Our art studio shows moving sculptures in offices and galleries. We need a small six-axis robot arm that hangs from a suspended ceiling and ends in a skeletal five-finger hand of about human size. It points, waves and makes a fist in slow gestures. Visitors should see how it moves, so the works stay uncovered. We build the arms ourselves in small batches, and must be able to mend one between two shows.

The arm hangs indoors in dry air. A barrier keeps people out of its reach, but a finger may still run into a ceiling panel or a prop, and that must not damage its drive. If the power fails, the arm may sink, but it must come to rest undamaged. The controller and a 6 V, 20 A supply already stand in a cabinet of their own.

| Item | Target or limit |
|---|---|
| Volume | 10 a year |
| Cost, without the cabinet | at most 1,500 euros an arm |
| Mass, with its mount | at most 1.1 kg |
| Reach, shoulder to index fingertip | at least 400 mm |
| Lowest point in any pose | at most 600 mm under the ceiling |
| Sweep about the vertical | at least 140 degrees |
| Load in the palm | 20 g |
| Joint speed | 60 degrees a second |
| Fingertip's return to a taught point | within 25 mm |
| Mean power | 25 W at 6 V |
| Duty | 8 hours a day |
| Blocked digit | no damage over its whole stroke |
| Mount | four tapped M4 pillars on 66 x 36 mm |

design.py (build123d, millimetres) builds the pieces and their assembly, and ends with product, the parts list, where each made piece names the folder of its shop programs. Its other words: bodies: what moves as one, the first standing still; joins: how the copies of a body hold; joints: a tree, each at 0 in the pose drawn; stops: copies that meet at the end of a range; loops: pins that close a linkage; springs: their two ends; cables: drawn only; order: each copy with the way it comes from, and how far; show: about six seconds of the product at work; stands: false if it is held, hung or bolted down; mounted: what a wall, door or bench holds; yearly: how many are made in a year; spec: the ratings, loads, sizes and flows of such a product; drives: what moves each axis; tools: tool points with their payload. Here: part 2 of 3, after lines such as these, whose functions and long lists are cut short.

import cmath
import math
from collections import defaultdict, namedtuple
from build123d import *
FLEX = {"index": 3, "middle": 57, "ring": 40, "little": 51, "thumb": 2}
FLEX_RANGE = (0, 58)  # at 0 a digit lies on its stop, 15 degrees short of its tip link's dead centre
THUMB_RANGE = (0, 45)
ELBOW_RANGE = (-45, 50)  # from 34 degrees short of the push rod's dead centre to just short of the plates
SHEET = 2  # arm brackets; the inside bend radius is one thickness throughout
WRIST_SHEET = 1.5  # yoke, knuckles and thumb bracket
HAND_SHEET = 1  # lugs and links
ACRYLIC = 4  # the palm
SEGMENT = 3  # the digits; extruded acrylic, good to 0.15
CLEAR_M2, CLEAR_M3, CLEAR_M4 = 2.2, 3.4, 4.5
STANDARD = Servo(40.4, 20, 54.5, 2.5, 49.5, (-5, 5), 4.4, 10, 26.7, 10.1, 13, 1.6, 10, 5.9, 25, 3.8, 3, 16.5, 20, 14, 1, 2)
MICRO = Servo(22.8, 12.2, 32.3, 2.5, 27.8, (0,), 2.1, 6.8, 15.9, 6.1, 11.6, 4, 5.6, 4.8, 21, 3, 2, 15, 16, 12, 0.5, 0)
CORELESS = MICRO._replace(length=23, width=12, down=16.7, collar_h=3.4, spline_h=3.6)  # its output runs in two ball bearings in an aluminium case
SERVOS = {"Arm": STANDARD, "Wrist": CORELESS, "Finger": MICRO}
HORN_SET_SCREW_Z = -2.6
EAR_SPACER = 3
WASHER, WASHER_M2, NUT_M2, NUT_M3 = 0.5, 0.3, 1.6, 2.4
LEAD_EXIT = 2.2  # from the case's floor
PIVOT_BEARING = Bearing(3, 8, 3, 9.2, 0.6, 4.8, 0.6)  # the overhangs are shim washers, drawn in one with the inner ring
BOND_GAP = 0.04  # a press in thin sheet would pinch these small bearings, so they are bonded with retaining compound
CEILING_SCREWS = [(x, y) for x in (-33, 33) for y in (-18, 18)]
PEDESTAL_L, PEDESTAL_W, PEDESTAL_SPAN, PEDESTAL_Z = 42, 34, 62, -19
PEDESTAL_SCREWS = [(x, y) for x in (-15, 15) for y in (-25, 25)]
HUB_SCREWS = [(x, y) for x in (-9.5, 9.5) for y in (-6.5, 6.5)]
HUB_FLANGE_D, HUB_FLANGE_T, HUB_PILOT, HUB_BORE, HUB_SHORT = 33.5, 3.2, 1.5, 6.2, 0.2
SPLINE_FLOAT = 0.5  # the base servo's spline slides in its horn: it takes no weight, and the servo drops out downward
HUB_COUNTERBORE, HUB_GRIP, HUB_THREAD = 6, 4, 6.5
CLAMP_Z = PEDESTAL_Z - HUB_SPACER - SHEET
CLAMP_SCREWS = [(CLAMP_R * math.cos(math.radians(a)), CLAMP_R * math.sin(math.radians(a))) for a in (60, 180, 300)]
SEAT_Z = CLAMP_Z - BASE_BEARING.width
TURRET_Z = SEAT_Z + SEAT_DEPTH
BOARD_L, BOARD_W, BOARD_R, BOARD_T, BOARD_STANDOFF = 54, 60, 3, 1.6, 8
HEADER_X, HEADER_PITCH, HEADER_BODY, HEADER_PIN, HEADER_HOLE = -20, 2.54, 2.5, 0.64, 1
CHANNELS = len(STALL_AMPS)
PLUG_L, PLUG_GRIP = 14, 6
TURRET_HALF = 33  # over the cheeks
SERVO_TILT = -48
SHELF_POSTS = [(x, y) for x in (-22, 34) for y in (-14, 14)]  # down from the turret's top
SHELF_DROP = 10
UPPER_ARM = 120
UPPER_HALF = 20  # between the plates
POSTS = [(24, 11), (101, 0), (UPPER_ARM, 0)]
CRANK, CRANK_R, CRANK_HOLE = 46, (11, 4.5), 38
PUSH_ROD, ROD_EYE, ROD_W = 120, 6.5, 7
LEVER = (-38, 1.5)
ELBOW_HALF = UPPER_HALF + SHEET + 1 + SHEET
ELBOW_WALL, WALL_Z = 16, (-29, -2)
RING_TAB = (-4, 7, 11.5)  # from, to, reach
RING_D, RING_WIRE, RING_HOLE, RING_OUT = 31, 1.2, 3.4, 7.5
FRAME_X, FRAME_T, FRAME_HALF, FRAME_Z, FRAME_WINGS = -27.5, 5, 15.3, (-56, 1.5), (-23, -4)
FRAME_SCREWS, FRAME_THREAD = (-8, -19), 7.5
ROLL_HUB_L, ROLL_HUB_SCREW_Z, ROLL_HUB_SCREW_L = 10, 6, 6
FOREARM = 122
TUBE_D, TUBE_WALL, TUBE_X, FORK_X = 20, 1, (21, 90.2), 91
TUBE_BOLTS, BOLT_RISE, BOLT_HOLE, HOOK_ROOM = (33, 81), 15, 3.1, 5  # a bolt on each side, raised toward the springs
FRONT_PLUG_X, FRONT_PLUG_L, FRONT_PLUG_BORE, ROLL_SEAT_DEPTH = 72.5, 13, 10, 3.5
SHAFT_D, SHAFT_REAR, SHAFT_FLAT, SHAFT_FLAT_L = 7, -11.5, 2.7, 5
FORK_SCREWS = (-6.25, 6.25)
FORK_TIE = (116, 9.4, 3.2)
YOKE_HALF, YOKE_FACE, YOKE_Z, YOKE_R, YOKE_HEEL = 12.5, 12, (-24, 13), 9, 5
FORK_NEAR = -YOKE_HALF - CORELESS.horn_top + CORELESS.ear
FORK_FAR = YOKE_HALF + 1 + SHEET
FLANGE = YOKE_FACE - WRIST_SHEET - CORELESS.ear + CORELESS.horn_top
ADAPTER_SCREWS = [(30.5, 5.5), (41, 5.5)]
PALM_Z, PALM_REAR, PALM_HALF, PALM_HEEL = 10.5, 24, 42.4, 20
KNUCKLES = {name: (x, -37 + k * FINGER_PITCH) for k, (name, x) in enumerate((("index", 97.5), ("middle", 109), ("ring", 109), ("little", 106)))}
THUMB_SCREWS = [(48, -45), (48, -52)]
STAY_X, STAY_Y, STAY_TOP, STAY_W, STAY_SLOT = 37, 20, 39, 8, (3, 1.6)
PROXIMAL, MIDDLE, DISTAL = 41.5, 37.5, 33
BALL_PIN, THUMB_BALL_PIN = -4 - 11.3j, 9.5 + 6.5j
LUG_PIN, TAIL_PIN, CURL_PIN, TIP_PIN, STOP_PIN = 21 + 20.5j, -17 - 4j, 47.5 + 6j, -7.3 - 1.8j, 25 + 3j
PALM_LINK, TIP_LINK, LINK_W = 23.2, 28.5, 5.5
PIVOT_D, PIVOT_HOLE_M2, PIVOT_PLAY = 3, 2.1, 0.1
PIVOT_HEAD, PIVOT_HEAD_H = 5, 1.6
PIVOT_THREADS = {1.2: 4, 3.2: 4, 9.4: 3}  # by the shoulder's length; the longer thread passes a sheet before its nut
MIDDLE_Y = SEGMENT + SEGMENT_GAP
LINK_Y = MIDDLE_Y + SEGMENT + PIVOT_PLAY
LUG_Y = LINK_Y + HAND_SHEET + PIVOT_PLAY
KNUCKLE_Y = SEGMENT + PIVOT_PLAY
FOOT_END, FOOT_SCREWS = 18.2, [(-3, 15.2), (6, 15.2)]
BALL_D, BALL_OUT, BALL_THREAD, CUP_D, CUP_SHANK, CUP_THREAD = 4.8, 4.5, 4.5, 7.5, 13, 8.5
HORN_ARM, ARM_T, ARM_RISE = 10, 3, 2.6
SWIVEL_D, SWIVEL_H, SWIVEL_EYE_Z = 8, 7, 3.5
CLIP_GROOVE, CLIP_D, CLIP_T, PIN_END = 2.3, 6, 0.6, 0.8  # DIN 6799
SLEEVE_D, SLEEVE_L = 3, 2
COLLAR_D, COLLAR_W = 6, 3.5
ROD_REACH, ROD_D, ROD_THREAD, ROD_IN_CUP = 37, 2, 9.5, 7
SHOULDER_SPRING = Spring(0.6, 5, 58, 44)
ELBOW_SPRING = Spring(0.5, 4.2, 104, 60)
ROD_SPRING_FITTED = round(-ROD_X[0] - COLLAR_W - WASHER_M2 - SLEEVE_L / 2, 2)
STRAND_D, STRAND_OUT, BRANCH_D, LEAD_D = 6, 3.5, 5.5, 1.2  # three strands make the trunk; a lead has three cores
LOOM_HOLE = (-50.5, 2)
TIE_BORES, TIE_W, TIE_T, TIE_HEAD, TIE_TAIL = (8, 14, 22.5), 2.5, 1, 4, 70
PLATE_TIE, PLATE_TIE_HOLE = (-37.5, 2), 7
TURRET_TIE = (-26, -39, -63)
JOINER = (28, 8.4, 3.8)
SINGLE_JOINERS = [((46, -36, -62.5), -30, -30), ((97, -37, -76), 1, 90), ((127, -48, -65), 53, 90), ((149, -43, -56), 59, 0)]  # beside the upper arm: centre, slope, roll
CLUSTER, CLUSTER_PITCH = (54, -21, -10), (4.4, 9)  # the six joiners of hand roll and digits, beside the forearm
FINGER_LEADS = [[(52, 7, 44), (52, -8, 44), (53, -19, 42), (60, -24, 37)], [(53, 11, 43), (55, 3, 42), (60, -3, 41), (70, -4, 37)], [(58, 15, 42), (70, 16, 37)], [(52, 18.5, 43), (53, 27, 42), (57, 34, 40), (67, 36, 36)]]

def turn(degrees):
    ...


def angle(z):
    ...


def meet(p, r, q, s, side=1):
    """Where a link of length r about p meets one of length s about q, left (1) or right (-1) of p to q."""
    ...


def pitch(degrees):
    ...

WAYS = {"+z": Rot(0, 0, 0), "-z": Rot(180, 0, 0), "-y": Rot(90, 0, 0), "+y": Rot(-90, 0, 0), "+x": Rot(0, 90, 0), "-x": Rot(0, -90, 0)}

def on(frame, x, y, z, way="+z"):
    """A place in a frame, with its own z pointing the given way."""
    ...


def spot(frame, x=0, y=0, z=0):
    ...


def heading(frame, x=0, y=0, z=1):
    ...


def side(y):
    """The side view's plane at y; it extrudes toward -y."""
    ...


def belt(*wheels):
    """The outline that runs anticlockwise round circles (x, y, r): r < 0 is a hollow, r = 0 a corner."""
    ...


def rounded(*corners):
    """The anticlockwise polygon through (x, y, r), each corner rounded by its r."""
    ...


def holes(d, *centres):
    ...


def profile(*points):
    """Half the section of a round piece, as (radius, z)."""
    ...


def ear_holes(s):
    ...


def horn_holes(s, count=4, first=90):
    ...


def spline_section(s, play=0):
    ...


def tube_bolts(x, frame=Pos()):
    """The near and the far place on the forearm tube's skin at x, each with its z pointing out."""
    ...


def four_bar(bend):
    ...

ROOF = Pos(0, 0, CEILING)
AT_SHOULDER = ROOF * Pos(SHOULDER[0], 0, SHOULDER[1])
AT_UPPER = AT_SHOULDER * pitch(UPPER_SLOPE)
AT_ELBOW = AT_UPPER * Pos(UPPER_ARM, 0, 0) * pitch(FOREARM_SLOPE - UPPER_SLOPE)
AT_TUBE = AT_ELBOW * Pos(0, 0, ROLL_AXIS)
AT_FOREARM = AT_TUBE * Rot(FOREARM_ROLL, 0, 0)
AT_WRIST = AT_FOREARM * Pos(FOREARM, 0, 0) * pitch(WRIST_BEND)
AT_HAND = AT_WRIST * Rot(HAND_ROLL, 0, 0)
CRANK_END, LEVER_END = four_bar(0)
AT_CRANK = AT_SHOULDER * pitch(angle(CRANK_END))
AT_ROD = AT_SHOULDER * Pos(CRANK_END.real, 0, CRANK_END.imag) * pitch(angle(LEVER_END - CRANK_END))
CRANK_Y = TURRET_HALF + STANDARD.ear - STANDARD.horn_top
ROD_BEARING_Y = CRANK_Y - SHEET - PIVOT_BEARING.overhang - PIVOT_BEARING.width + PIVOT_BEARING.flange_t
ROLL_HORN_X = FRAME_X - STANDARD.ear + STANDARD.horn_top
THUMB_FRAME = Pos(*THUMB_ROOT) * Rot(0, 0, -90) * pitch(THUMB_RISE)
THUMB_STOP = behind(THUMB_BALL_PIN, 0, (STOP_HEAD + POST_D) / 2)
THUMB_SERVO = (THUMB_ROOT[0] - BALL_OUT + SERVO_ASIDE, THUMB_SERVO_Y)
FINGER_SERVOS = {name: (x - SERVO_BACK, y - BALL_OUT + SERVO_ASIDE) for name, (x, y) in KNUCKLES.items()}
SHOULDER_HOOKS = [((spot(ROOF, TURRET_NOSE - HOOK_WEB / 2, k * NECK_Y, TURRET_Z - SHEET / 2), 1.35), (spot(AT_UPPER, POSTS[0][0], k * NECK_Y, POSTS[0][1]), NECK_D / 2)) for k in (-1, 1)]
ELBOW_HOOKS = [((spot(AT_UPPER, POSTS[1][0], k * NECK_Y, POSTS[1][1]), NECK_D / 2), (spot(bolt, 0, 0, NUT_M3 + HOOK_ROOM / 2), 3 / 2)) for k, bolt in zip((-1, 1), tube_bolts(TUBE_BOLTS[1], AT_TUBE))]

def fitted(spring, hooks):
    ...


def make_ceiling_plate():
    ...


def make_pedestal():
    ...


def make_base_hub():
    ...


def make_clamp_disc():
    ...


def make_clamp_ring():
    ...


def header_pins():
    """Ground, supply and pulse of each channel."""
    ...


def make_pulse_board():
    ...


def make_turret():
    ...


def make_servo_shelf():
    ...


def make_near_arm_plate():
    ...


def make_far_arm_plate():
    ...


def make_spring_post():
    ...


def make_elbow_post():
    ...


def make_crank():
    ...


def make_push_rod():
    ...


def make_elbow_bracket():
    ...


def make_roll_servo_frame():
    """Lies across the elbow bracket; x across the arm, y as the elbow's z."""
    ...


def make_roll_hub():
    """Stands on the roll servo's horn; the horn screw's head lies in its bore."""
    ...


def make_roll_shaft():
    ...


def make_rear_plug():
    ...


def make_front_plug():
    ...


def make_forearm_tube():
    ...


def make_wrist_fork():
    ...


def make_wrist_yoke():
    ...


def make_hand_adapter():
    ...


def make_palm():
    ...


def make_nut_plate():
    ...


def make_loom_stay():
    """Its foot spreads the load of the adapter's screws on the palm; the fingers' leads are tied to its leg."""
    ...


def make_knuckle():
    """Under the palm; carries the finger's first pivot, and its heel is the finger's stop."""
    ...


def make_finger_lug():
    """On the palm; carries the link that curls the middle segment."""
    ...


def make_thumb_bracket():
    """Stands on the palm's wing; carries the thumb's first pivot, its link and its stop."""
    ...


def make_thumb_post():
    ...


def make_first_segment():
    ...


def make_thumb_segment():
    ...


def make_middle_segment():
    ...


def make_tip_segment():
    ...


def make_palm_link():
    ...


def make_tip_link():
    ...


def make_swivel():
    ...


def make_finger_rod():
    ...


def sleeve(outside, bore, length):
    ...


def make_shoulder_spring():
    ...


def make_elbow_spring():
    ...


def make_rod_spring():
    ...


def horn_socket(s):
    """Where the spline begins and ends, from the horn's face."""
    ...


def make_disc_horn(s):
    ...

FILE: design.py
def make_arm_horn():
    low, floor = horn_socket(MICRO)
    with BuildPart() as horn:
        extrude(holes(7, (0, 0)), low)
        extrude(Plane.XY.offset(ARM_RISE) * belt((0, 0, 3.5), (HORN_ARM, 0, 3.2)), -ARM_T)
        extrude(Plane.XY.offset(low) * spline_section(MICRO, 0.01), floor - low, mode=Mode.SUBTRACT)
        with Locations((0, 0, ARM_RISE)):
            CounterBoreHole(CLEAR_M2 / 2, 4.4 / 2, ARM_RISE)
        with Locations((HORN_ARM, 0)):
            Hole(PIVOT_D / 2)
    return horn.part


def make_outer_ring(b):  # with its shields, balls and cage in one
    """z = 0 is the underside of the flange, which lies above it."""
    inside, r, low = b.race / 2 + 0.05, b.outside / 2, b.flange_t - b.width
    flange = [(r, 0), (b.flange / 2, 0), (b.flange / 2, b.flange_t)] if b.flange else [(r, -0.3), (r - 0.3, 0)]
    shield = (b.race / 2 + r) / 2
    with BuildPart() as ring:
        revolve(profile((inside, low + 0.3), (shield, low + 0.3), (shield, low), (r - 0.2, low), (r, low + 0.2), *flange, (shield, b.flange_t), (shield, b.flange_t - 0.3), (inside, b.flange_t - 0.3)), Axis.Z)
    return ring.part


def make_inner_ring(b):
    low, high = b.flange_t - b.width - b.overhang, b.flange_t + b.overhang
    with BuildPart() as ring:
        revolve(profile((b.bore / 2, low), (b.race / 2, low), (b.race / 2, high), (b.bore / 2, high)), Axis.Z)
    return ring.part


HEADS = {("ISO4762", 2): (3.8, 2, 1.5), ("ISO4762", 3): (5.5, 3, 2.5), ("ISO7380", 3): (5.7, 1.65, 2), ("ISO7380", 4): (7.6, 2.2, 2.5), ("ISO7045", 2): (4, 1.6, 0)}


def make_screw(norm, d, length):
    head, high, key = HEADS[norm, d]
    r, tip = d / 2, d * 0.12
    crown = {"ISO4762": [(head / 2, 0.9 * high), (head / 2 - 0.1 * high, high)], "ISO7380": [(head / 2, 0.2 * high), (0.38 * head, 0.68 * high), (0.23 * head, high)],
             "ISO7045": [(head / 2, 0.45 * high), (0.42 * head, 0.8 * high), (0.3 * head, high)]}[norm]
    with BuildPart() as screw:
        revolve(profile((0, -length), (r - tip, -length), (r, tip - length), (r, 0), (head / 2, 0), *crown, (0, high)), Axis.Z)
        with BuildSketch(Plane.XY.offset(high)):
            if key:
                RegularPolygon(key / 2, 6, major_radius=False)
            else:
                Rectangle(2.1, 0.5)
                Rectangle(0.5, 2.1)
        extrude(amount=-0.55 * high, mode=Mode.SUBTRACT)
    return screw.part


def make_set_screw(d, length):
    r, tip = d / 2, d * 0.12
    with BuildPart() as screw:
        revolve(profile((0, -length), (r - tip, -length), (r, tip - length), (r, 0), (0, 0)), Axis.Z)
        with BuildSketch():
            RegularPolygon({2: 0.9, 4: 2}[d] / 2, 6, major_radius=False)
        extrude(amount=-0.4 * d, mode=Mode.SUBTRACT)
    return screw.part


def make_clip():
    with BuildPart() as clip:
        with BuildSketch():
            Circle(CLIP_D / 2)
            Circle(CLIP_GROOVE / 2, mode=Mode.SUBTRACT)
            Rectangle(CLIP_D, 0.85 * CLIP_GROOVE, align=(Align.MIN, Align.CENTER), mode=Mode.SUBTRACT)
        extrude(amount=CLIP_T)
    return clip.part


def make_nut(d, flats, high, collar=0):
    with BuildPart() as nut:
        with BuildSketch():
            RegularPolygon(flats / 2, 6, major_radius=False)
        extrude(amount=high)
        if collar:
            revolve(profile((0, high), (0.47 * flats, high), (0.4 * flats, high + collar), (0, high + collar)), Axis.Z)
        Hole(d / 2)
    return nut.part


def make_shoulder_screw(length):
    """The shoulder's end lies on z = 0, the M2 thread below it."""
    r, head, top, tip = PIVOT_D / 2 - 0.025, PIVOT_HEAD / 2, length + PIVOT_HEAD_H, -PIVOT_THREADS[length]
    with BuildPart() as screw:
        revolve(profile((0, tip), (0.75, tip), (1, tip + 0.25), (1, 0), (r, 0), (r, length), (head, length), (head, top - 0.3), (head - 0.3, top), (0, top)), Axis.Z)
        with BuildSketch(Plane.XY.offset(top)):
            RegularPolygon(1, 6, major_radius=False)
        extrude(amount=-1.1, mode=Mode.SUBTRACT)
    return screw.part


def make_ball_stud():
    """Centred on the ball; it is tapped from its hexagon foot, toward -z."""
    with BuildPart() as stud:
        Sphere(BALL_D / 2)
        extrude(holes(3, (0, 0)), -BALL_OUT)
        with BuildSketch(Plane.XY.offset(-BALL_OUT)):
            RegularPolygon(4 / 2, 6, major_radius=False)
        extrude(amount=0.8)
        with Locations(on(Pos(), 0, 0, -BALL_OUT, "-z")):
            Hole(2 / 2, BALL_THREAD)
    return stud.part


def make_ball_cup():
    """Centred on the ball, open toward -z, with the rod's thread toward -x."""
    with BuildPart() as cup:
        Sphere(CUP_D / 2)
        extrude(Plane.YZ.offset(-CUP_SHANK) * holes(4.6, (0, 0))[0], CUP_SHANK, dir=(1, 0, 0))
        Sphere(BALL_D / 2 + 0.03, mode=Mode.SUBTRACT)
        revolve(profile((0, -1.2), (2.1, -1.2), (3.2, -CUP_D / 2), (0, -CUP_D / 2)), Axis.Z, mode=Mode.SUBTRACT)
        with Locations(on(Pos(), -CUP_SHANK, 0, 0, "-x")):
            Hole(ROD_D / 2, CUP_THREAD)
    return cup.part


def make_rod_sleeve():
    with BuildPart() as part:
        add(sleeve(SLEEVE_D, ROD_D + BOND_GAP, SLEEVE_L))
        chamfer(part.edges().filter_by(GeomType.CIRCLE).group_by(SortBy.RADIUS)[-1], 0.25)
    return part.part


def make_collar():
    with BuildPart() as collar:
        add(sleeve(COLLAR_D, ROD_D + 0.04, COLLAR_W))
        with Locations(on(Pos(), COLLAR_D / 2, 0, COLLAR_W / 2, "+x")):
            Hole(2 / 2, COLLAR_D / 2)
    return collar.part


def make_key_ring():
    with BuildPart() as ring:
        with BuildSketch(Plane.XZ):
            with Locations(((RING_D - RING_WIRE) / 2, 0)):
                RectangleRounded(RING_WIRE, 1.8, 0.4)
        revolve(axis=Axis.Z)
    return ring.part


def make_servo_header():
    """Angled; its body stands flush with the board's edge, on z = 0."""
    edge, half = -BOARD_L / 2, HEADER_PIN / 2
    with BuildPart() as header:
        with Locations((edge + HEADER_BODY / 2, 0, 1.5 * HEADER_PITCH)):
            Box(HEADER_BODY, CHANNELS * HEADER_PITCH, 3 * HEADER_PITCH)
        pins = []
        for k, (x, y) in enumerate(header_pins()):
            z, tip = (k % 3 + 0.5) * HEADER_PITCH, edge - PLUG_GRIP
            pins.append(side(y + half) * Face(Wire.make_polygon([(x - half, -3), (x + half, -3), (x + half, z + half), (tip, z + half), (tip, z - half), (x - half, z - half)])))
        extrude(pins, HEADER_PIN, dir=(0, -1, 0))
    return header.part


def make_servo_plug():
    with BuildPart() as plug:
        with BuildSketch():  # the bevelled corners key it
            add(rounded((-3.8, -1.2, 0), (3.8, -1.2, 0), (3.8, 0.6, 0), (3.2, 1.2, 0), (-3.2, 1.2, 0), (-3.8, 0.6, 0)))
        extrude(amount=PLUG_L)
        with GridLocations(HEADER_PITCH, 0, 3, 1):  # the contacts pinch the pins
            Box(HEADER_PIN - 0.04, HEADER_PIN - 0.04, 2 * PLUG_GRIP + 1, mode=Mode.SUBTRACT)
    return plug.part


def make_cable_tie(bore, tail=0):
    with BuildPart() as tie:
        with BuildSketch():
            Circle(bore / 2 + TIE_T)
            Circle(bore / 2, mode=Mode.SUBTRACT)
        extrude(amount=TIE_W / 2, both=True)
        with Locations((bore / 2 + TIE_HEAD / 2 + 0.2, 0, 0)):
            Box(TIE_HEAD, TIE_HEAD, TIE_HEAD)
            if tail:
                with Locations(Rot(0, 0, 7) * pitch(-10)):
                    Box(tail, TIE_T, TIE_W, align=(Align.MIN, Align.CENTER, Align.CENTER))
    return tie.part


def make_lead_joiner():
    length, width, thick = JOINER
    with BuildPart() as joined:
        with Locations((-length / 8, 0, 0)):
            Box(0.75 * length, width, thick)
        chamfer(joined.edges().filter_by(Axis.X), 0.4)
        Box(length, width - 0.8, thick - 1.2)
        Box(length, 3 * LEAD_D + 0.8, LEAD_D + 0.4, mode=Mode.SUBTRACT)
    return joined.part


# ======== Assembly: the place and the body of each copy, and the order in which they go together
# Screws in tapped metal, set screws and plain nuts are set with removable thread lock, which is kept off the acrylic.
# The M2 screws of the clamp ring and those through acrylic are tightened to 0.1 N m.
places, bodies = defaultdict(list), defaultdict(list, ceiling=[])
joins, joints, stops, loops, drives, springs, order = [], [], [], [], [], [], []
strokes = {}  # of each digit's horn: straight and curled


def copy(piece, place, body):
    places[piece].append(place)
    name = f"{piece}-{len(places[piece])}"
    bodies[body].append(name)
    return name


def step(steps, names, frame, *moves):
    """Puts copies in; the moves lead from their place outward, in the given frame."""
    ways = [heading(frame, *move) for move in moves]
    entry = {"put": [names] if isinstance(names, str) else list(names)}
    if len(ways) == 1:
        travel = math.hypot(*ways[0])
        entry |= {"from": [round(v / travel, 6) for v in ways[0]], "travel": round(travel, 1)}
    elif ways:
        entry["path"] = ways
    steps.append(entry)
    return names


def put(steps, piece, at, body, travel=20):
    """One copy, or several alike, each coming down its own z."""
    many = at if isinstance(at, list) else [at]
    names = step(steps, [copy(piece, place, body) for place in many], many[0], *([(0, 0, travel)] if steps else []))
    return names if isinstance(at, list) else names[0]


def aside(steps, name):
    """Steps of a group that is built on the bench."""
    steps.append({"group": name, "steps": []})
    return steps[-1]["steps"]


def over(at, centres, z=0, way="+z"):
    return [on(at, x, y, z, way) for x, y in centres]


def hinge(name, on_body, moves, at, span=None):
    # About the frame's z. A linkage's hinge swings only as far as its drive takes it, but is listed without a range
    joints.append({"name": name, "type": "hinge", "on": on_body, "moves": moves, "at": spot(at), "axis": heading(at)} | ({"range": [round(v, 1) for v in span]} if span else {}))


def bearing(steps, kind, at, outer_body, inner_body, seat=None, travel=12):
    rings = [copy(f"{kind} outer ring", at, outer_body), copy(f"{kind} inner ring", at, inner_body)]
    step(steps, rings, at, (0, 0, travel))
    if seat:
        joins.append([rings[0], seat, "glue"])
    return rings


def servo(kind, case_at, horn_at, case_body, horn_body):
    return [copy(f"{kind} servo case", case_at, case_body), copy(f"{kind} servo output", horn_at * Pos(0, 0, -SERVOS[kind].horn_top), horn_body)]


def drive(joint, pair, rated, peak, speed, also=None):
    drives.append({"joint": joint, "by": pair, "rated": rated, "peak": peak, "speed": speed} | ({"with": also} if also else {}))


def bolt_ears(steps, at, body, grip, screw, *nut_ways):
    """Four screws with washers through a standard servo's ears, into lock nuts held beyond the grip; the nuts come from one way, or one for each ear."""
    nuts = over(at, ear_holes(STANDARD), STANDARD.ear + grip)
    for pair, way in zip((nuts[:2], nuts[2:]), 2 * nut_ways):
        step(steps, [copy("Lock nut M3", place, body) for place in pair], at, way)
    put(steps, "Washer M3", over(at, ear_holes(STANDARD), 0, "-z"), body, 30)
    put(steps, screw, over(at, ear_holes(STANDARD), -WASHER, "-z"), body, 40)


def build_base(steps):
    put(steps, "Turret", ROOF, "turret")
    hub_at = on(ROOF, 0, 0, SEAT_Z)
    horn_at = hub_at * Pos(0, 0, HUB_PILOT - HUB_FLANGE_T)
    bench = aside(steps, "hub")
    put(bench, "Base hub", hub_at, "ceiling")
    step(bench, copy("Arm horn", horn_at, "ceiling"), horn_at, (0, 0, -10))
    put(bench, "Cap screw M3x8", over(horn_at, horn_holes(STANDARD), HUB_GRIP), "ceiling")
    bearing(bench, "Base bearing", on(ROOF, 0, 0, CLAMP_Z), "turret", "ceiling")
    step(steps, "@hub", ROOF, (0, 0, 20))
    put(steps, "Clamp ring", on(ROOF, 0, 0, CLAMP_Z), "turret")
    put(steps, "Pan screw M2x14", over(ROOF, CLAMP_SCREWS, TURRET_Z - SHEET, "-z"), "turret", 80)
    put(steps, "Lock nut M2", over(ROOF, CLAMP_SCREWS, CLAMP_Z + SHEET), "turret")
    shelf_z = TURRET_Z - 2 * SHEET - SHELF_DROP
    spline_at = horn_at * Pos(0, 0, -SPLINE_FLOAT)
    case_at = spline_at * Pos(0, 0, -STANDARD.horn_top) * Rot(0, 0, 180)
    bench = aside(steps, "shelf")
    put(bench, "Servo shelf", on(ROOF, 0, 0, shelf_z), "turret")
    put(bench, "Standoff M3x10", over(ROOF, SHELF_POSTS, shelf_z + SHEET), "turret")
    put(bench, "Cap screw M3x6", over(ROOF, SHELF_POSTS, shelf_z, "-z"), "turret")
    step(steps, "@shelf", ROOF, (0, 0, -75))
    put(steps, "Cap screw M3x6", over(ROOF, SHELF_POSTS[:2], TURRET_Z), "turret")
    put(steps, "Button screw M3x6", over(ROOF, SHELF_POSTS[2:], TURRET_Z), "turret")
    # The servo's spline finds the horn first; its screws, which have 0.7 of room each way, are tightened where it then stands.
    put(steps, "Spacer M3x3", over(case_at, ear_holes(STANDARD), STANDARD.ear + EAR_SPACER, "-z"), "turret")
    pair = step(steps, servo("Arm", case_at, spline_at, "turret", "ceiling"), case_at, (0, 0, -75))
    bolt_ears(steps, case_at, "turret", EAR_SPACER + SHEET, "Cap screw M3x14", (-25, 0, 0), (30, 0, 0))
    hinge("base", "ceiling", "turret", hub_at, (-80, 80))
    drive("base", pair, *ARM_RATING)


def build_upper_arm(steps):
    tilt, out = AT_SHOULDER * pitch(SERVO_TILT), UPPER_HALF + SHEET
    far_horn, near_horn = on(AT_CRANK, 0, CRANK_Y, 0, "-y"), on(AT_UPPER, 0, -out, 0, "+y") * Rot(0, 0, -90)
    bench = aside(steps, "far plate")
    plate = put(bench, "Far arm plate", on(AT_UPPER, 0, out, 0, "-y"), "upper arm")
    rings = bearing(bench, "Shoulder bearing", on(AT_UPPER, 0, UPPER_HALF, 0, "-y"), "upper arm", "crank", plate)
    horn = step(bench, copy("Arm horn", far_horn, "crank"), far_horn, (0, 0, -12))
    joins.append([rings[1], horn, "glue"])
    put(bench, "Crank", far_horn, "crank")
    put(bench, "Button screw M3x6", over(far_horn, horn_holes(STANDARD), SHEET), "crank")
    put(bench, "Spring post", [on(AT_UPPER, x, 0, z, "-y") for x, z in POSTS[:2]], "upper arm")
    put(bench, "Elbow post", on(AT_UPPER, UPPER_ARM, 0, 0, "-y"), "upper arm")
    put(bench, "Cap screw M3x8", [on(AT_UPPER, x, out, z, "+y") for x, z in POSTS[:2]], "upper arm")
    step(steps, "@far plate", AT_UPPER, (60, 0, 0))
    case_at = on(tilt, 0, TURRET_HALF + STANDARD.ear, 0, "-y")
    drive("elbow crank", step(steps, servo("Arm", case_at, far_horn, "turret", "crank"), case_at, (0, 0, -25)), *ARM_RATING, "shoulder")
    bolt_ears(steps, case_at, "turret", SHEET, "Cap screw M3x10", (0, -40, 0))
    put(steps, "Button screw M3x5", far_horn, "crank", 60)
    bench = aside(steps, "near plate")
    put(bench, "Near arm plate", on(AT_UPPER, 0, -UPPER_HALF, 0, "-y"), "upper arm")
    step(bench, copy("Arm horn", near_horn, "upper arm"), near_horn, (0, 0, -10))
    put(bench, "Button screw M3x6", over(near_horn, horn_holes(STANDARD), SHEET), "upper arm")
    step(steps, "@near plate", AT_UPPER, (0, 0, 45))
    put(steps, "Cap screw M3x8", [on(AT_UPPER, x, -out, z, "-y") for x, z in POSTS[:2]], "upper arm", 25)
    case_at = on(tilt, 0, -TURRET_HALF - EAR_SPACER - STANDARD.ear, 0, "+y")
    put(steps, "Spacer M3x3", over(case_at, ear_holes(STANDARD), STANDARD.ear + EAR_SPACER, "-z"), "turret")
    drive("shoulder", step(steps, servo("Arm", case_at, near_horn, "turret", "upper arm"), case_at, (0, 0, -25)), *ARM_RATING)
    bolt_ears(steps, case_at, "turret", EAR_SPACER + SHEET, "Cap screw M3x14", (0, 40, 0))
    put(steps, "Set screw M2x6", near_horn * Rot(0, 0, 45) * on(Pos(), STANDARD.spline / 2 + 6, 0, HORN_SET_SCREW_Z, "+x"), "upper arm", 40)
    hinge("shoulder", "turret", "upper arm", on(AT_SHOULDER, 0, 0, 0, "-y"), (-45, 45))
    # The crank turns in the far plate's bearing; its servo stands on the turret, and so turns by this angle plus the shoulder's.
    hinge("elbow crank", "upper arm", "crank", on(AT_SHOULDER, 0, 0, 0, "-y"), [math.trunc(angle(four_bar(bend)[0] / CRANK_END)) for bend in ELBOW_RANGE])


def build_elbow(steps):
    elbow = aside(steps, "elbow")
    bracket = put(elbow, "Elbow bracket", AT_ELBOW, "elbow")
    sides = (("-y", -1), ("+y", 1))
    for way, k in sides:
        bearing(elbow, "Pivot bearing", on(AT_ELBOW, 0, k * ELBOW_HALF, 0, way), "elbow", "upper arm", bracket)
    fixed, rolling = on(AT_TUBE, 0, 0, 0, "+x"), on(AT_FOREARM, 0, 0, 0, "+x")
    arm = aside(elbow, "tube")
    tube = put(arm, "Forearm tube", AT_TUBE, "elbow")
    rear = step(arm, copy("Rear plug", fixed * Pos(0, 0, ELBOW_WALL), "elbow"), AT_TUBE, (-25, 0, 0))
    bench = aside(arm, "front plug")
    front = put(bench, "Front plug", fixed * Pos(0, 0, FRONT_PLUG_X), "elbow")
    bearing(bench, "Roll bearing", on(AT_TUBE, FRONT_PLUG_X, 0, 0, "-x"), "elbow", "forearm", front)
    step(arm, "@front plug", AT_TUBE, (25, 0, 0))
    joins.extend([plug, tube, "glue"] for plug in (rear, front))
    for name, screw, at in zip(("near spring bolt", "far spring bolt"), *[tube_bolts(x, AT_TUBE) for x in TUBE_BOLTS]):
        put(arm, "Cap screw M3x5", screw, "elbow")
        bench = aside(arm, name)  # the nut locks it, and leaves the shank free for a hook
        put(bench, "Spring bolt", at * Pos(0, 0, NUT_M3 + HOOK_ROOM), "elbow")
        step(bench, copy("Nut M3", at, "elbow"), at, (0, 0, -12))
        step(arm, f"@{name}", at, (0, 0, 20))
    step(elbow, "@tube", AT_TUBE, (20, 0, 0))
    put(elbow, "Panel nut", on(AT_TUBE, ELBOW_WALL - SHEET, 0, 0, "-x"), "elbow", 60)
    case_at, hub_at = on(AT_TUBE, FRAME_X - STANDARD.ear, 0, 0, "+x") * Rot(0, 0, 180), rolling * Pos(0, 0, ROLL_HORN_X)
    horn_at = hub_at * Rot(0, 0, 45)
    bench = aside(elbow, "roll drive")
    put(bench, "Roll servo frame", on(AT_ELBOW, FRAME_X, 0, 0, "+x") * Rot(0, 0, 90), "elbow")
    drive("forearm roll", step(bench, servo("Arm", case_at, horn_at, "elbow", "forearm"), case_at, (0, 0, -25)), *ARM_RATING)
    bolt_ears(bench, case_at, "elbow", FRAME_T, "Cap screw M3x14", (0, 0, 10))
    put(bench, "Arm horn", horn_at, "forearm")
    put(bench, "Button screw M3x5", horn_at, "forearm")
    put(bench, "Roll hub", hub_at, "forearm")
    put(bench, "Cap screw M3x14", over(horn_at, horn_holes(STANDARD), ROLL_HUB_L), "forearm", 30)
    step(elbow, "@roll drive", AT_ELBOW, (-90, 0, 0))
    for way, k in sides:
        put(elbow, "Cap screw M3x8", [on(AT_ELBOW, FRAME_X + FRAME_T / 2, k * ELBOW_HALF, z, way) for z in FRAME_SCREWS], "elbow")
    put(elbow, "Roll shaft", rolling * Pos(0, 0, FORK_X), "forearm", 110)
    put(elbow, "Set screw M4x6", on(hub_at, SHAFT_FLAT + ROLL_HUB_SCREW_L, 0, ROLL_HUB_SCREW_Z, "+x"), "forearm", 30)
    step(steps, "@elbow", AT_UPPER, (50, 0, 0))
    proud = PIVOT_BEARING.flange_t + PIVOT_BEARING.overhang
    for way, k in sides:
        put(steps, "Cap screw M3x14", on(AT_ELBOW, 0, k * (ELBOW_HALF + proud), 0, way), "upper arm")
    bench = aside(steps, "push rod")
    rod = put(bench, "Push rod", on(AT_ROD, 0, ROD_BEARING_Y + SHEET, 0, "-y"), "push rod")
    eyes = [on(AT_ROD, x, ROD_BEARING_Y, 0, "-y") for x in (0, PUSH_ROD)]
    for eye, body in zip(eyes, ("crank", "elbow")):
        bearing(bench, "Pivot bearing", eye, "push rod", body, rod)
    step(steps, "@push rod", AT_ROD, (0, 0, -30))
    put(steps, "Button screw M3x12", eyes[0] * Pos(0, 0, proud), "crank", 50)
    put(steps, "Lock nut M3", on(AT_CRANK, CRANK, CRANK_Y, 0, "+y"), "crank")
    bench, at = aside(steps, "buffer"), on(AT_ELBOW, LEVER[0], ELBOW_HALF - SHEET, LEVER[1], "-y")
    joins.append([put(bench, "Spacer M3x6", at, "elbow"), put(bench, "Elbow buffer", at, "elbow"), "glue"])
    step(steps, "@buffer", AT_ELBOW, (-20, 0, 0))
    put(steps, "Button screw M3x18", eyes[1] * Pos(0, 0, proud), "elbow", 50)
    put(steps, "Lock nut M3", on(AT_ELBOW, LEVER[0], ELBOW_HALF, LEVER[1], "+y"), "elbow")
    ring = copy("Key ring", on(AT_ELBOW, *RING_CENTRE, "-y"), "elbow")
    steps.append({"put": [ring], "in_place": "threaded"})
    joins.append([ring, bracket, "linked"])
    hinge("elbow", "upper arm", "elbow", on(AT_ELBOW, 0, 0, 0, "-y"), ELBOW_RANGE)
    hinge("push rod", "crank", "push rod", eyes[0])
    loops.append({"between": ["push rod", "elbow"], "at": spot(eyes[1]), "axis": heading(eyes[1])})
    hinge("forearm roll", "elbow", "forearm", rolling * Pos(0, 0, FRONT_PLUG_X), (-80, 80))


def build_wrist(steps):
    t = WRIST_SHEET
    bench = aside(steps, "fork")
    fork = put(bench, "Wrist fork", AT_FOREARM, "forearm")
    pivot = on(AT_WRIST, 0, FORK_FAR, 0, "+y")
    bearing(bench, "Pivot bearing", pivot, "forearm", "wrist", fork)
    step(steps, "@fork", AT_FOREARM, (20, 0, 0))
    put(steps, "Cap screw M3x6", [on(AT_FOREARM, FORK_X + SHEET, 0, z, "+x") for z in FORK_SCREWS], "forearm", 50)
    horn_at = on(AT_WRIST, 0, -YOKE_HALF, 0, "+y")
    bench = aside(steps, "yoke")
    put(bench, "Wrist yoke", AT_WRIST, "wrist")
    step(bench, copy("Wrist horn", horn_at, "wrist"), horn_at, (0, 0, -10))
    step(bench, [copy("Pan screw M2x5", at, "wrist") for at in over(horn_at, horn_holes(CORELESS, 2), t)], horn_at, (0, 0, 8), (-20, 0, 0))
    step(steps, "@yoke", AT_WRIST, (30, 0, 0))
    case_at = on(AT_FOREARM, FOREARM, FORK_NEAR - CORELESS.ear, 0, "+y")
    drive("wrist", step(steps, servo("Wrist", case_at, horn_at, "forearm", "wrist"), case_at, (0, 0, -20)), *WRIST_RATING)
    put(steps, "Pan screw M2x5", over(case_at, ear_holes(CORELESS), 0, "-z"), "forearm", 25)
    step(steps, copy("Pan screw M2x5", horn_at, "wrist"), horn_at, (0, 0, 10), (-14, 0, 0), (0, 40, 0))
    put(steps, "Cap screw M3x10", pivot * Pos(0, 0, PIVOT_BEARING.flange_t + PIVOT_BEARING.overhang), "wrist")
    step(steps, copy("Lock nut M3", on(AT_WRIST, 0, YOKE_HALF - t, 0, "-y"), "wrist"), AT_WRIST, (0, -5, 0), (0, 0, -40))
    case_at, horn_at = on(AT_WRIST, FLANGE - CORELESS.horn_top, 0, 0, "+x") * Rot(0, 0, 180), on(AT_HAND, FLANGE, 0, 0, "+x")
    drive("hand roll", step(steps, servo("Wrist", case_at, horn_at, "wrist", "hand"), AT_WRIST, (-12, 0, 0), (0, 0, -45)), *WRIST_RATING)
    low, high = ear_holes(CORELESS)
    put(steps, "Pan screw M2x8", on(case_at, *low, 0, "-z"), "wrist", 25)
    put(steps, "Lock nut M2", on(case_at, *low, CORELESS.ear + t), "wrist")
    put(steps, "Pan screw M2x8", on(case_at, *high, CORELESS.ear + t), "wrist")
    step(steps, copy("Lock nut M2", on(case_at, *high, 0, "-z"), "wrist"), case_at, (0, 0, -5), (25, 0, 0))
    put(steps, "Wrist horn", horn_at, "hand")
    put(steps, "Pan screw M2x5", horn_at, "hand")
    step(steps, copy("Hand adapter", AT_HAND, "hand"), AT_HAND, (20, 0, 0))
    put(steps, "Pan screw M2x5", over(horn_at, horn_holes(CORELESS, 2), SHEET), "hand", 30)
    hinge("wrist", "forearm", "wrist", on(AT_WRIST, 0, 0, 0, "-y"), (-60, 60))
    hinge("hand roll", "wrist", "hand", horn_at, (-80, 80))


def curl(flex):
    """The pivots of a digit and the slopes of its pieces when its first segment is turned by flex."""
    second = PROXIMAL * turn(flex)
    tail = meet(second, abs(TAIL_PIN), LUG_PIN, PALM_LINK)
    middle = angle((tail - second) / TAIL_PIN)
    third, pin = second + MIDDLE * turn(middle), CURL_PIN * turn(flex)
    tip_pin = meet(third, abs(TIP_PIN), pin, TIP_LINK)
    return {"first": (0j, flex), "middle": (second, middle), "tip": (third, angle((tip_pin - third) / TIP_PIN)),
            "palm link": (LUG_PIN, angle(tail - LUG_PIN)), "tip link": (pin, angle(tip_pin - pin))}


def horn_pose(root, case_at, ball_pin, flex):
    """The horn's turn, the swivel's turn and the rod's tilt, seen from the servo."""
    pin = ball_pin * turn(flex)
    x, y, z = (case_at.inverse() * root * Pos(pin.real, -BALL_OUT, pin.imag)).position
    rise = z - MICRO.horn_top - ARM_RISE - PIVOT_PLAY / 2 - SWIVEL_EYE_Z
    end = meet(0, HORN_ARM, complex(x, y), math.sqrt(ROD_REACH**2 - rise**2), math.copysign(1, x))
    return angle(end), angle(complex(x, y) - end), math.degrees(math.asin(rise / ROD_REACH))


def pivot_screw(steps, at, length, body, nut_beyond):
    """A shoulder screw whose shoulder ends at that place, and its lock nut."""
    put(steps, f"Shoulder screw 3x{length:g}", at, body, 18)
    if nut_beyond is not None:
        put(steps, "Lock nut M2", on(at, 0, 0, -nut_beyond, "-z"), body, 8)


def build_digit(steps, name, root, ball_pin):
    """The three segments and two links, on their knuckle and lug, or on the thumb's bracket."""
    t, play, thumb = HAND_SHEET, PIVOT_PLAY, name == "thumb"
    at = {k: root * Pos(p.real, 0, p.imag) * pitch(a) for k, (p, a) in curl(FLEX[name]).items()}
    body = {k: f"{name} {k}" for k in at}
    pin = lambda k, p, y, way="-y": on(at[k], p.real, y, p.imag, way)
    short, plain, long = t + 2 * play, SEGMENT + 2 * play, MIDDLE_Y + SEGMENT + 4 * play
    bench = aside(steps, name)
    put(bench, "Middle segment", pin("middle", 0, MIDDLE_Y + SEGMENT), body["middle"])
    put(bench, "Pan screw M2x6", pin("middle", STOP_PIN, MIDDLE_Y), body["middle"])
    put(bench, "Lock nut M2", pin("middle", STOP_PIN, MIDDLE_Y + SEGMENT, "+y"), body["middle"])
    step(bench, copy("Palm link", pin("palm link", 0, LINK_Y + t), body["palm link"]), root, (0, 10, 0))
    pivot_screw(bench, pin("palm link", PALM_LINK, LINK_Y), plain, body["palm link"], t)
    if thumb:
        bracket = aside(bench, "thumb bracket")
        put(bracket, "Thumb bracket", AT_HAND, "hand")
        _, stop = put(bracket, "Thumb post", [on(root, p.real, LUG_Y, p.imag, "-y") for p in (0j, THUMB_STOP)], "hand")
        put(bracket, "Pan screw M2x4", [on(root, p.real, LUG_Y + WRIST_SHEET, p.imag, "+y") for p in (0j, THUMB_STOP)], "hand")
        step(bench, "@thumb bracket", root, (0, 20, 0))
    else:
        step(bench, copy("Finger lug", root, "hand"), root, (0, 15, 0))
    pivot_screw(bench, pin("palm link", 0, LUG_Y), short, "hand", WRIST_SHEET if thumb else t)
    put(bench, "Segment spacer", [pin("middle", p, MIDDLE_Y) for p in (0, MIDDLE)], body["middle"])
    near = aside(bench, f"{name} near side")
    put(near, "Tip link", pin("tip link", 0, -play), body["tip link"])
    for piece, k in (("Thumb segment" if thumb else "First segment", "first"), ("Tip segment", "tip")):
        step(near, copy(piece, pin(k, 0, SEGMENT), body[k]), root, (0, 10, 0))
    for p in (0, TIP_LINK):
        pivot_screw(near, pin("tip link", p, -play, "+y"), plain, body["tip link"], t)
    step(bench, f"@{name} near side", root, (0, -15, 0))
    for p in (0, MIDDLE):
        pivot_screw(bench, pin("middle", p, MIDDLE_Y + SEGMENT), long, body["middle"], 0)
    if not thumb:
        stop = step(bench, copy("Knuckle", root, "hand"), root, (0, 25, 0))
    pivot_screw(bench, on(root, 0, KNUCKLE_Y, 0, "-y"), plain, "hand", None if thumb else WRIST_SHEET)
    for k, parent in (("first", "hand"), ("middle", body["first"]), ("tip", body["middle"]), ("palm link", "hand"), ("tip link", body["first"])):
        hinge(body[k], parent, body[k], pin(k, 0, {"palm link": LINK_Y, "middle": KNUCKLE_Y}.get(k, 0)))
    for link, length, k, y in (("palm link", PALM_LINK, "middle", LINK_Y), ("tip link", TIP_LINK, "tip", 0)):
        loops.append({"between": [body[link], body[k]], "at": spot(pin(link, length, y)), "axis": heading(root, 0, 1, 0)})
    return pin("first", ball_pin, -BALL_OUT), stop


def mount_finger_servo(steps, name, case_at, horn):
    horn_at = case_at * Pos(0, 0, MICRO.horn_top) * Rot(0, 0, horn)
    drive(f"{name} horn", step(steps, servo("Finger", case_at, horn_at, "hand", f"{name} horn"), case_at, (0, 0, 25)), *FINGER_RATING)
    put(steps, "Pan screw M2x12", over(case_at, ear_holes(MICRO), MICRO.ear), "hand")
    put(steps, "Nut plate", over(case_at, ear_holes(MICRO), -ACRYLIC, "-z"), "hand")
    put(steps, "Lock nut M2", over(case_at, ear_holes(MICRO), -ACRYLIC - HAND_SHEET, "-z"), "hand")
    return horn_at

def fit_rod(steps, name, horn_at, swing, tilt, ball_at):
    """Horn, swivel and sprung rod, threaded together on the bench. Each spring presses a washer against the rod's sleeve, so the rod is rigid
    up to their preload; beyond it, the swivel's web lifts one washer off, and a blocked digit spares the servo's plastic gears."""
    horn, swivel, rod = (f"{name} {k}" for k in ("horn", "swivel", "rod"))
    swivel_at = on(horn_at, HORN_ARM, 0, ARM_RISE + PIVOT_PLAY / 2) * Rot(0, 0, swing)
    rod_at = swivel_at * Pos(0, 0, SWIVEL_EYE_Z) * pitch(tilt)
    bench = aside(steps, rod)
    wire = put(bench, "Finger rod", rod_at, rod)
    joins.append([put(bench, "Rod sleeve", on(rod_at, -SLEEVE_L / 2, 0, 0, "+x"), rod, 35), wire, "glue"])
    for way, k in (("+x", 1), ("-x", -1)):
        if k < 0:
            crank = aside(bench, horn)
            put(crank, "Finger horn", horn_at, horn)
            put(crank, "Swivel", swivel_at, swivel)
            step(crank, copy("Swivel clip", on(swivel_at, 0, 0, -ARM_T - PIVOT_PLAY / 2, "-z") * Rot(0, 0, swing + 180), swivel), horn_at, (8, 0, 0))
            step(bench, f"@{horn}", rod_at, (-35, 0, 0))
        seat = on(rod_at, k * SLEEVE_L / 2, 0, 0, way)
        collar = seat * Pos(0, 0, WASHER_M2 + ROD_SPRING_FITTED) * Rot(0, 0, 90 + 90 * k)
        put(bench, "Washer M2", seat, rod, 35)
        spring = put(bench, "Rod spring", seat * Pos(0, 0, WASHER_M2), rod, 35)
        springs.append({"copy": spring, "from": [rod, spot(seat, 0, 0, WASHER_M2)], "to": [rod, spot(collar)]})
        put(bench, "Collar", collar, rod)  # the front one lies against the nut, the rear one flush with the rod's end
        if k > 0:
            put(bench, "Nut M2", collar * Pos(0, 0, COLLAR_W), rod)
        put(bench, "Set screw M2x2", on(collar, ROD_D / 2 + 2, 0, COLLAR_W / 2, "+x"), rod)
    mouth = "+y" if Vector(heading(rod_at, 0, 1, 0)).dot(Vector(heading(ball_at))) > 0 else "-y"
    step(bench, [copy("Ball stud", ball_at, f"{name} first"), copy("Ball cup", on(rod_at, ROD_REACH, 0, 0, mouth), rod)], rod_at, (15, 0, 0))
    step(steps, f"@{rod}", horn_at, (0, 0, 20))
    put(steps, "Pan screw M2x5", horn_at, horn)
    hinge(horn, "hand", horn, horn_at, sorted(strokes[name]))
    hinge(swivel, horn, swivel, swivel_at)
    # The rod tilts in the swivel's eye. It slides there only when the digit is blocked, and that is not listed as a joint
    hinge(rod, swivel, rod, on(rod_at, 0, 0, 0, "+y"))
    loops.append({"between": [rod, f"{name} first"], "type": "ball", "at": spot(ball_at)})
    return put(steps, "Cap screw M2x6", on(ball_at, 0, 0, -BALL_OUT - SEGMENT, "-z"), f"{name} first")


def build_hand(steps):
    hand, top = aside(steps, "hand"), PALM_Z + ACRYLIC
    put(hand, "Palm", AT_HAND, "hand")
    for name in FLEX:
        thumb = name == "thumb"
        if thumb:
            root, ball_pin, span = AT_HAND * THUMB_FRAME, THUMB_BALL_PIN, THUMB_RANGE
            case_at = on(AT_HAND, *THUMB_SERVO, top) * Rot(0, 0, 90)
        else:
            root, ball_pin, span = on(AT_HAND, *KNUCKLES[name], 0), BALL_PIN, FLEX_RANGE
            case_at = on(AT_HAND, *FINGER_SERVOS[name], PALM_Z, "-z")
        horn, swing, tilt = horn_pose(root, case_at, ball_pin, FLEX[name])
        strokes[name] = [horn_pose(root, case_at, ball_pin, f)[0] - horn for f in span]
        ball_at, stop = build_digit(hand, name, root, ball_pin)
        horn_at = mount_finger_servo(hand, name, case_at, horn)
        if thumb:
            step(hand, "@thumb", AT_HAND, (0, -40, 0))
            put(hand, "Pan screw M2x10", over(AT_HAND, THUMB_SCREWS, top + WRIST_SHEET), "hand", 50)
            put(hand, "Nut plate", [at * Rot(0, 0, 90) for at in over(AT_HAND, THUMB_SCREWS, PALM_Z, "-z")], "hand")
            put(hand, "Lock nut M2", over(AT_HAND, THUMB_SCREWS, PALM_Z - HAND_SHEET, "-z"), "hand")
            mount_hand(steps)  # before the thumb's rod, which passes over the adapter's screws
        else:
            step(hand, f"@{name}", AT_HAND, (80, 0, 0))
            put(hand, "Pan screw M2x10", over(root, FOOT_SCREWS, PALM_Z - WRIST_SHEET, "-z"), "hand", 35)
            put(hand, "Lock nut M2", over(root, FOOT_SCREWS, top + HAND_SHEET), "hand", 6)
        head = fit_rod(steps if thumb else hand, name, horn_at, swing - horn, tilt, ball_at)
        stops.append({"joint": f"{name} horn", "at": round(strokes[name][0], 1), "between": [head, stop]})


def mount_hand(steps):
    step(steps, "@hand", AT_HAND, (0, 0, 1), (40, 0, 0))
    step(steps, copy("Loom stay", AT_HAND, "hand"), AT_HAND, (0, 0, 30))
    put(steps, "Pan screw M2x12", over(AT_HAND, ADAPTER_SCREWS, PALM_Z + ACRYLIC + WRIST_SHEET), "hand")
    step(steps, [copy("Lock nut M2", at, "hand") for at in over(AT_HAND, ADAPTER_SCREWS, PALM_Z - SHEET, "-z")], AT_HAND, (0, 0, -4.8), (0, 50, 0))


def hook_spring(steps, piece, spring, hooks, ends):
    (a, r), (b, _) = hooks
    way, length = (Vector(b) - Vector(a)).normalized(), fitted(spring, hooks)
    at = Location(Plane(Vector(a) - way * (r + spring.wire / 2 + 0.02), way.cross(Vector(0, 1, 0)), way))
    name = copy(piece, at, ends[0])
    steps.append({"put": [name], "in_place": "opened"})  # it is stretched and its hooks are slipped on
    springs.append({"copy": name, "from": [ends[0], spot(at)], "to": [ends[1], spot(at, 0, 0, length)]})


def build_mount(steps):
    put(steps, "Clamp disc", on(ROOF, 0, 0, CLAMP_Z), "ceiling")
    put(steps, "Spacer M3x5", over(ROOF, HUB_SCREWS, CLAMP_Z + SHEET), "ceiling")
    bench = aside(steps, "mount")
    put(bench, "Pedestal", ROOF, "ceiling")
    put(bench, "Ceiling plate", on(ROOF, 0, 0, -SHEET), "ceiling")
    put(bench, "Standoff M3x8", over(ROOF, PEDESTAL_SCREWS), "ceiling")
    put(bench, "Button screw M3x8", over(ROOF, PEDESTAL_SCREWS, -2 * SHEET, "-z"), "ceiling")
    put(bench, "Ceiling screw", over(ROOF, CEILING_SCREWS, -SHEET, "-z"), "ceiling", 30)
    step(steps, "@mount", ROOF, (0, 0, 20))
    put(steps, "Cap screw M3x14", over(ROOF, HUB_SCREWS, PEDESTAL_Z + SHEET), "ceiling", 45)
    top = BOARD_STANDOFF + BOARD_T
    bench = aside(steps, "board")
    board = put(bench, "Pulse board", on(ROOF, 0, 0, BOARD_STANDOFF), "ceiling")
    header = put(bench, "Servo header", on(ROOF, 0, 0, top), "ceiling")
    joins.append([header, board, "solder"])
    step(steps, "@board", ROOF, (0, 0, 20))
    put(steps, "Button screw M3x5", over(ROOF, PEDESTAL_SCREWS, top), "ceiling")
    for _, y in header_pins()[1::3]:
        at = on(ROOF, -BOARD_L / 2, y, top + 1.5 * HEADER_PITCH, "-x")
        joins.append([put(steps, "Servo plug", at, "ceiling"), header, "press"])  # it is held by its sprung contacts and pulls off by hand


# Lasting and stall torque at 6 V in N m, and speed in degrees a second. Servos are sold by their stall torque; about half of it is taken to last.
ARM_RATING, WRIST_RATING, FINGER_RATING = (0.9, 1.6, 350), (0.3, 0.6, 400), (0.07, 0.15, 500)
RING_CENTRE = ((RING_TAB[0] + RING_TAB[1]) / 2 + (RING_D - RING_WIRE) / 2, -ELBOW_HALF - RING_OUT, WALL_Z[0] - SHEET / 2)

build_base(order)
build_upper_arm(order)
build_elbow(order)
build_wrist(order)
build_hand(order)
for hooks in SHOULDER_HOOKS:
    hook_spring(order, "Shoulder spring", SHOULDER_SPRING, hooks, ("turret", "upper arm"))
for piece, hooks in zip(("Near elbow spring", "Far elbow spring"), ELBOW_HOOKS):
    hook_spring(order, piece, ELBOW_SPRING, hooks, ("upper arm", "elbow"))
build_mount(order)


# ======== Loom: eleven servo leads, gathered in spiral wrap
FRAMES = {"ceiling": ROOF, "turret": ROOF, "upper arm": AT_UPPER, "elbow": AT_ELBOW, "forearm": AT_FOREARM, "wrist": AT_WRIST, "hand": AT_HAND}
Station = namedtuple("Station", "body point way flat", defaults=[None, None])
CORES = ("#4a2c1c plastic", "#b8281e plastic", "#e08a1e plastic")  # ground, supply, pulse
cables = []


def stations(body, *points):
    return [Station(body, Vector(spot(FRAMES[body], *p))) for p in points]


def along(body, at, *reaches):
    """Stations on a frame's x axis, where a lead's cores lie side by side along its y."""
    return [Station(body, Vector(spot(at, x)), Vector(heading(at, 1, 0, 0)), Vector(heading(at, 0, 1, 0))) for x in reaches]


def smooth(path):
    """Gives each station that has none the direction of the arc through it and its neighbours."""
    chords = [b.point - a.point for a, b in zip(path, path[1:])]
    ways = [a / a.length**2 + b / b.length**2 for a, b in zip(chords, chords[1:])]
    first, last = (2 * chord.normalized().dot(way.normalized()) * chord.normalized() - way.normalized() for chord, way in ((chords[0], ways[0]), (chords[-1], ways[-1])))
    return [s if s.way else s._replace(way=way.normalized()) for s, way in zip(path, [first, *ways, last])]


def across(station, degrees=0):
    """A frame with z along the loom and x toward the arm, turned from there toward the near side."""
    return Location(Plane(station.point, station.way.cross(Vector(0, 1, 0)), station.way)) * Rot(0, 0, degrees)


def lay(path, d, finish):
    path = smooth(path)
    cables.append({"d": d, "finish": finish, "through": [[s.body, [round(v, 2) for v in s.point], [round(v, 3) for v in s.way]] for s in path]})
    return path


def wrap(path, d=BRANCH_D):
    return lay(path, d, "black plastic")


def lead(channel, path, kind, k, body):
    """From its plug on the pulse board to the k-th servo of a kind."""
    s = SERVOS[kind]
    plug = places["Servo plug"][channel] * Pos(0, 0, PLUG_L) * pitch(90) * Rot(-90, 0, 0)
    case = places[f"{kind} servo case"][k] * Pos(s.nose + s.boot, 0, LEAD_EXIT - s.down) * Rot(0, 0, 180)
    path = smooth(along("ceiling", plug, 0) + path + along(body, case, 0))
    sides = [path[0].flat * HEADER_PITCH]
    for station in path[1:]:
        carried = sides[-1] - station.way * station.way.dot(sides[-1])
        sides.append((station.flat * math.copysign(1, station.flat.dot(carried)) if station.flat else carried.normalized()) * LEAD_D)
    for core, finish in enumerate(CORES, -1):
        lay([station._replace(point=station.point + shift * core) for station, shift in zip(path, sides)], LEAD_D, finish)


def tie(piece, at, body, through=None):
    name = copy(piece, at, body)
    order.append({"put": [name], "in_place": "tied"})
    if through:
        joins.append([name, through, "linked"])


def joiner(at, body):
    """An extension plug; gives the stations at its two ends."""
    step(order, copy("Lead joiner", at, body), FRAMES[body], (0, -40, 0))
    return along(body, at, -JOINER[0] / 2, JOINER[0] / 2)


def build_loom():
    # Between ceiling plate, turret, key ring, fork and the palm's stay the loom hangs free; each of its stations, ties and joiners is listed with the nearest link
    # The trunk: from the ceiling through the curl that lets the base turn, then in a free sweep to the elbow.
    trunk = smooth(along("ceiling", ROOF * Pos(*LOOM_HOLE, 1) * pitch(-90), 0) + stations("ceiling", (-51, 8, -21))
                   + stations("turret", (-51, 16, -43), (-47, 18, -66), (-50, 9, -85), (-61, -5, -93), (-68, -23, -85), (-62, -35, -70), (-44, -40, -62), (-26, -41, -65), (-8, -42, -79), (0, -41, -103))
                   + stations("upper arm", (24, -40, -58), (61, -40, -79), (90, -40, -89), (115, -40, -84), (131, -40, -68), (144, -40, -46)) + stations("elbow", (-23, -40, -29)))
    arm, fingers, wrist = ([s._replace(point=Vector(spot(across(s, degrees), STRAND_OUT * (2 if k == 1 else 1)))) for k, s in enumerate(trunk)] for degrees in (30, 150, 270))
    arm = wrap(arm + stations("elbow", (-4, -46, -22), (6, -47, -9), (4, -44, 7), (-5, -40, 21), (-14, -39, 32)), STRAND_D)
    fingers = wrap(fingers + stations("elbow", (0, -41.5, -26.5), (16, -34, -27.5), (30, -25, -29)), STRAND_D)
    wrist = wrap(wrist + stations("elbow", (0, -39.5, -21), (16, -32.5, -21.5), (29, -27, -23)), STRAND_D)
    single = [joiner(AT_UPPER * Pos(*at) * pitch(slope) * Rot(roll, 0, 0), "upper arm") for at, slope, roll in SINGLE_JOINERS]
    cluster = AT_TUBE * Pos(*CLUSTER)
    *bunched, thumb, roll = [joiner(cluster * Pos(0, row * CLUSTER_PITCH[0], k * CLUSTER_PITCH[1] / 2) * Rot(90, 0, 0), "elbow") for row, k in ((1, 1), (1, -1), (0, 1), (0, -1), (-1, 1), (-1, -1))]
    beside = along("elbow", cluster * Pos(0, 0.7 * LEAD_D - TIE_BORES[2] / 2, 0) * Rot(90, 0, 0), -JOINER[0] / 2, 0, JOINER[0] / 2)
    guide = on(AT_FOREARM, FORK_TIE[0], FORK_NEAR + SHEET / 2, FORK_TIE[1] + (TIE_BORES[1] + TIE_T) / 2, "+x")
    stay = on(AT_HAND, STAY_X, STAY_Y - WRIST_SHEET / 2, STAY_TOP + BRANCH_D / 2)

    # Base, elbow, shoulder and forearm roll
    branch = wrap(along("ceiling", ROOF * Pos(-47, 18, 1) * pitch(-90), 0) + stations("ceiling", (-45, 34, -20)) + stations("turret", (-46, 50, -45), (-40, 38, -68), (-30, 14, -76)))
    lead(0, branch, "Arm", 0, "turret")
    branch = wrap(stations("upper arm", (84, -41, -6), (76, -37, 5), (68, -29, 17), (60, -13, 28), (52, 9, 31), (42, 32, 24)) + stations("turret", (69, 52, -100)))
    above, below = ([s._replace(point=Vector(spot(across(s, -30), 5.5)))] for s in trunk[12:14])
    lead(1, arm[:12] + above + single[0] + below + arm[14:-1] + branch + stations("turret", (56, 59, -97)), "Arm", 1, "turret")
    branch = wrap(arm[-1:] + stations("upper arm", (70, -46, -17)) + stations("turret", (51, -56, -129), (47, -61, -113), (50, -63, -101)))
    lead(2, arm[:14] + single[1] + arm[16:-1] + branch, "Arm", 2, "turret")
    branch = wrap(stations("elbow", (-29, -29, 33), (-39, -17, 23), (-48, -5, 9)))
    lead(3, arm[:15] + single[2] + arm[17:] + stations("elbow", (-22, -35, 36)) + branch, "Arm", 3, "elbow")

    # Wrist, hand roll and thumb
    branch = wrap(stations("elbow", (82, -31, -21)) + stations("forearm", (98, -35, 4)) + [Station("forearm", Vector(spot(guide, 2, -3.7)))] + stations("forearm", (131, -35, 10)) + stations("hand", (23, -39, 2), (36, -33, -4)))
    lead(4, wrist[:16] + single[3] + wrist[18:] + beside + branch[:3] + stations("forearm", (124, -36, 13), (130, -47, 9), (137, -52, 4), (140.5, -46, 1), (134, -42, 0)), "Wrist", 0, "forearm")
    lead(10, wrist + thumb + branch + stations("hand", (42, -20, -4.5), (45, -7, -4), (42, 2, -1)), "Finger", 4, "hand")
    branch = wrap(stations("elbow", (79, -23, -35)) + stations("forearm", (88, -17, -33), (102, -14, -44), (117, -8, -39), (117, -3, -27)) + stations("wrist", (-14.5, 0, -14)))
    lead(5, wrist + roll + branch + stations("wrist", (-17.5, 0, -2), (-17.5, 0, 7), (-12, 0, 12)), "Wrist", 1, "wrist")

    # Fingers. Between fork and stay their branch bows out to the far side, which gives the wrist and the hand's roll their slack
    branch = wrap(stations("elbow", (81, -24.5, -23)) + stations("forearm", (97, -28.5, 8)) + [Station("forearm", Vector(spot(guide, -2.3, 0)))]
                  + stations("wrist", (8, -10, 25), (7, 8, 26), (4, 26, 27)) + stations("hand", (8, 37, 33), (15, 36, 41)) + along("hand", stay, 0) + stations("hand", (46, 17, 43)))
    for k, (ends, (x, y)) in enumerate(zip(bunched, FINGER_SERVOS.values())):
        outlet = AT_HAND * Pos(x + MICRO.nose, y, PALM_Z + MICRO.down - LEAD_EXIT)
        bow = along("hand", outlet * Pos(0, 8, 8), 0) + [Station("hand", Vector(spot(outlet, 5.5, 4, 4)))]
        lead(6 + k, fingers + ends + [s._replace(flat=None) for s in branch] + stations("hand", *FINGER_LEADS[k]) + bow, "Finger", k, "hand")

    for k, degrees in ((4, 0), (5, 10), (7, 90), (12, 270), (13, 0), (18, 60)):
        tie("Cable tie", across(trunk[k], degrees), trunk[k].body)
    tie("Small cable tie", across(arm[-2], 180), "elbow")
    tie("Wide cable tie", cluster * WAYS["+x"] * Rot(0, 0, 200), "elbow")
    tie("Cable tie", guide * Rot(0, 0, 250), "forearm", "Wrist fork-1")  # left slack, so that the hand's two branches slide in it
    tie("Small cable tie", on(stay, 0, 0, (TIE_BORES[0] - BRANCH_D) / 2 - WRIST_SHEET - 0.1, "+x") * Rot(0, 0, 90), "hand", "Loom stay-1")
    tie("Wide cable tie", across(trunk[16]) * Pos(1.5, 3, 0), "upper arm")
    tie("Wide cable tie", on(ROOF, *TURRET_TIE, "+x") * Rot(0, 0, 150), "turret", "Turret-1")
    tie("Untrimmed cable tie", ROOF * Pos(PLATE_TIE[0] - TIE_BORES[2] / 2, PLATE_TIE[1], -SHEET / 2) * Rot(215, 0, 0) * Rot(0, 0, 39), "ceiling", "Ceiling plate-1")


build_loom()


def copies(piece, shape):
    return [place * shape for place in places[piece]]


if __name__ == "__main__":
    assembly = Compound(children=[
        *copies("Turret", make_turret()),  # Turret
        *copies("Base hub", make_base_hub()),  # Base hub
        *copies("Clamp ring", make_clamp_ring()),  # Clamp ring
        *copies("Servo shelf", make_servo_shelf()),  # Servo shelf
        *copies("Far arm plate", make_far_arm_plate()),  # Far arm plate
        *copies("Crank", make_crank()),  # Crank
        *copies("Spring post", make_spring_post()),  # Spring post
        *copies("Elbow post", make_elbow_post()),  # Elbow post
        *copies("Near arm plate", make_near_arm_plate()),  # Near arm plate
        *copies("Elbow bracket", make_elbow_bracket()),  # Elbow bracket
        *copies("Roll servo frame", make_roll_servo_frame()),  # Roll servo frame
        *copies("Roll shaft", make_roll_shaft()),  # Roll shaft
        *copies("Roll hub", make_roll_hub()),  # Roll hub
        *copies("Rear plug", make_rear_plug()),  # Rear plug
        *copies("Forearm tube", make_forearm_tube()),  # Forearm tube
        *copies("Front plug", make_front_plug()),  # Front plug
        *copies("Push rod", make_push_rod()),  # Push rod
        *copies("Wrist fork", make_wrist_fork()),  # Wrist fork
        *copies("Wrist yoke", make_wrist_yoke()),  # Wrist yoke
        *copies("Hand adapter", make_hand_adapter()),  # Hand adapter
        *copies("Palm", make_palm()),  # Palm
        *copies("Nut plate", make_nut_plate()),  # Nut plate
        *copies("Loom stay", make_loom_stay()),  # Loom stay
        *copies("Middle segment", make_middle_segment()),  # Middle segment
        *copies("Palm link", make_palm_link()),  # Palm link
        *copies("Finger lug", make_finger_lug()),  # Finger lug
        *copies("Tip link", make_tip_link()),  # Tip link
        *copies("First segment", make_first_segment()),  # First segment
        *copies("Tip segment", make_tip_segment()),  # Tip segment
        *copies("Knuckle", make_knuckle()),  # Knuckle
        *copies("Swivel", make_swivel()),  # Swivel
        *copies("Rod spring", make_rod_spring()),  # Rod spring
        *copies("Finger rod", make_finger_rod()),  # Finger rod
        *copies("Thumb bracket", make_thumb_bracket()),  # Thumb bracket
        *copies("Thumb post", make_thumb_post()),  # Thumb post
        *copies("Thumb segment", make_thumb_segment()),  # Thumb segment
        *copies("Shoulder spring", make_shoulder_spring()),  # Shoulder spring
        *copies("Near elbow spring", make_elbow_spring()),  # Near elbow spring
        *copies("Far elbow spring", make_elbow_spring()),  # Far elbow spring
        *copies("Clamp disc", make_clamp_disc()),  # Clamp disc
        *copies("Pedestal", make_pedestal()),  # Pedestal
        *copies("Ceiling plate", make_ceiling_plate()),  # Ceiling plate
        *copies("Pulse board", make_pulse_board()),  # Pulse board
        *copies("Arm horn", make_disc_horn(STANDARD)),  # Arm horn
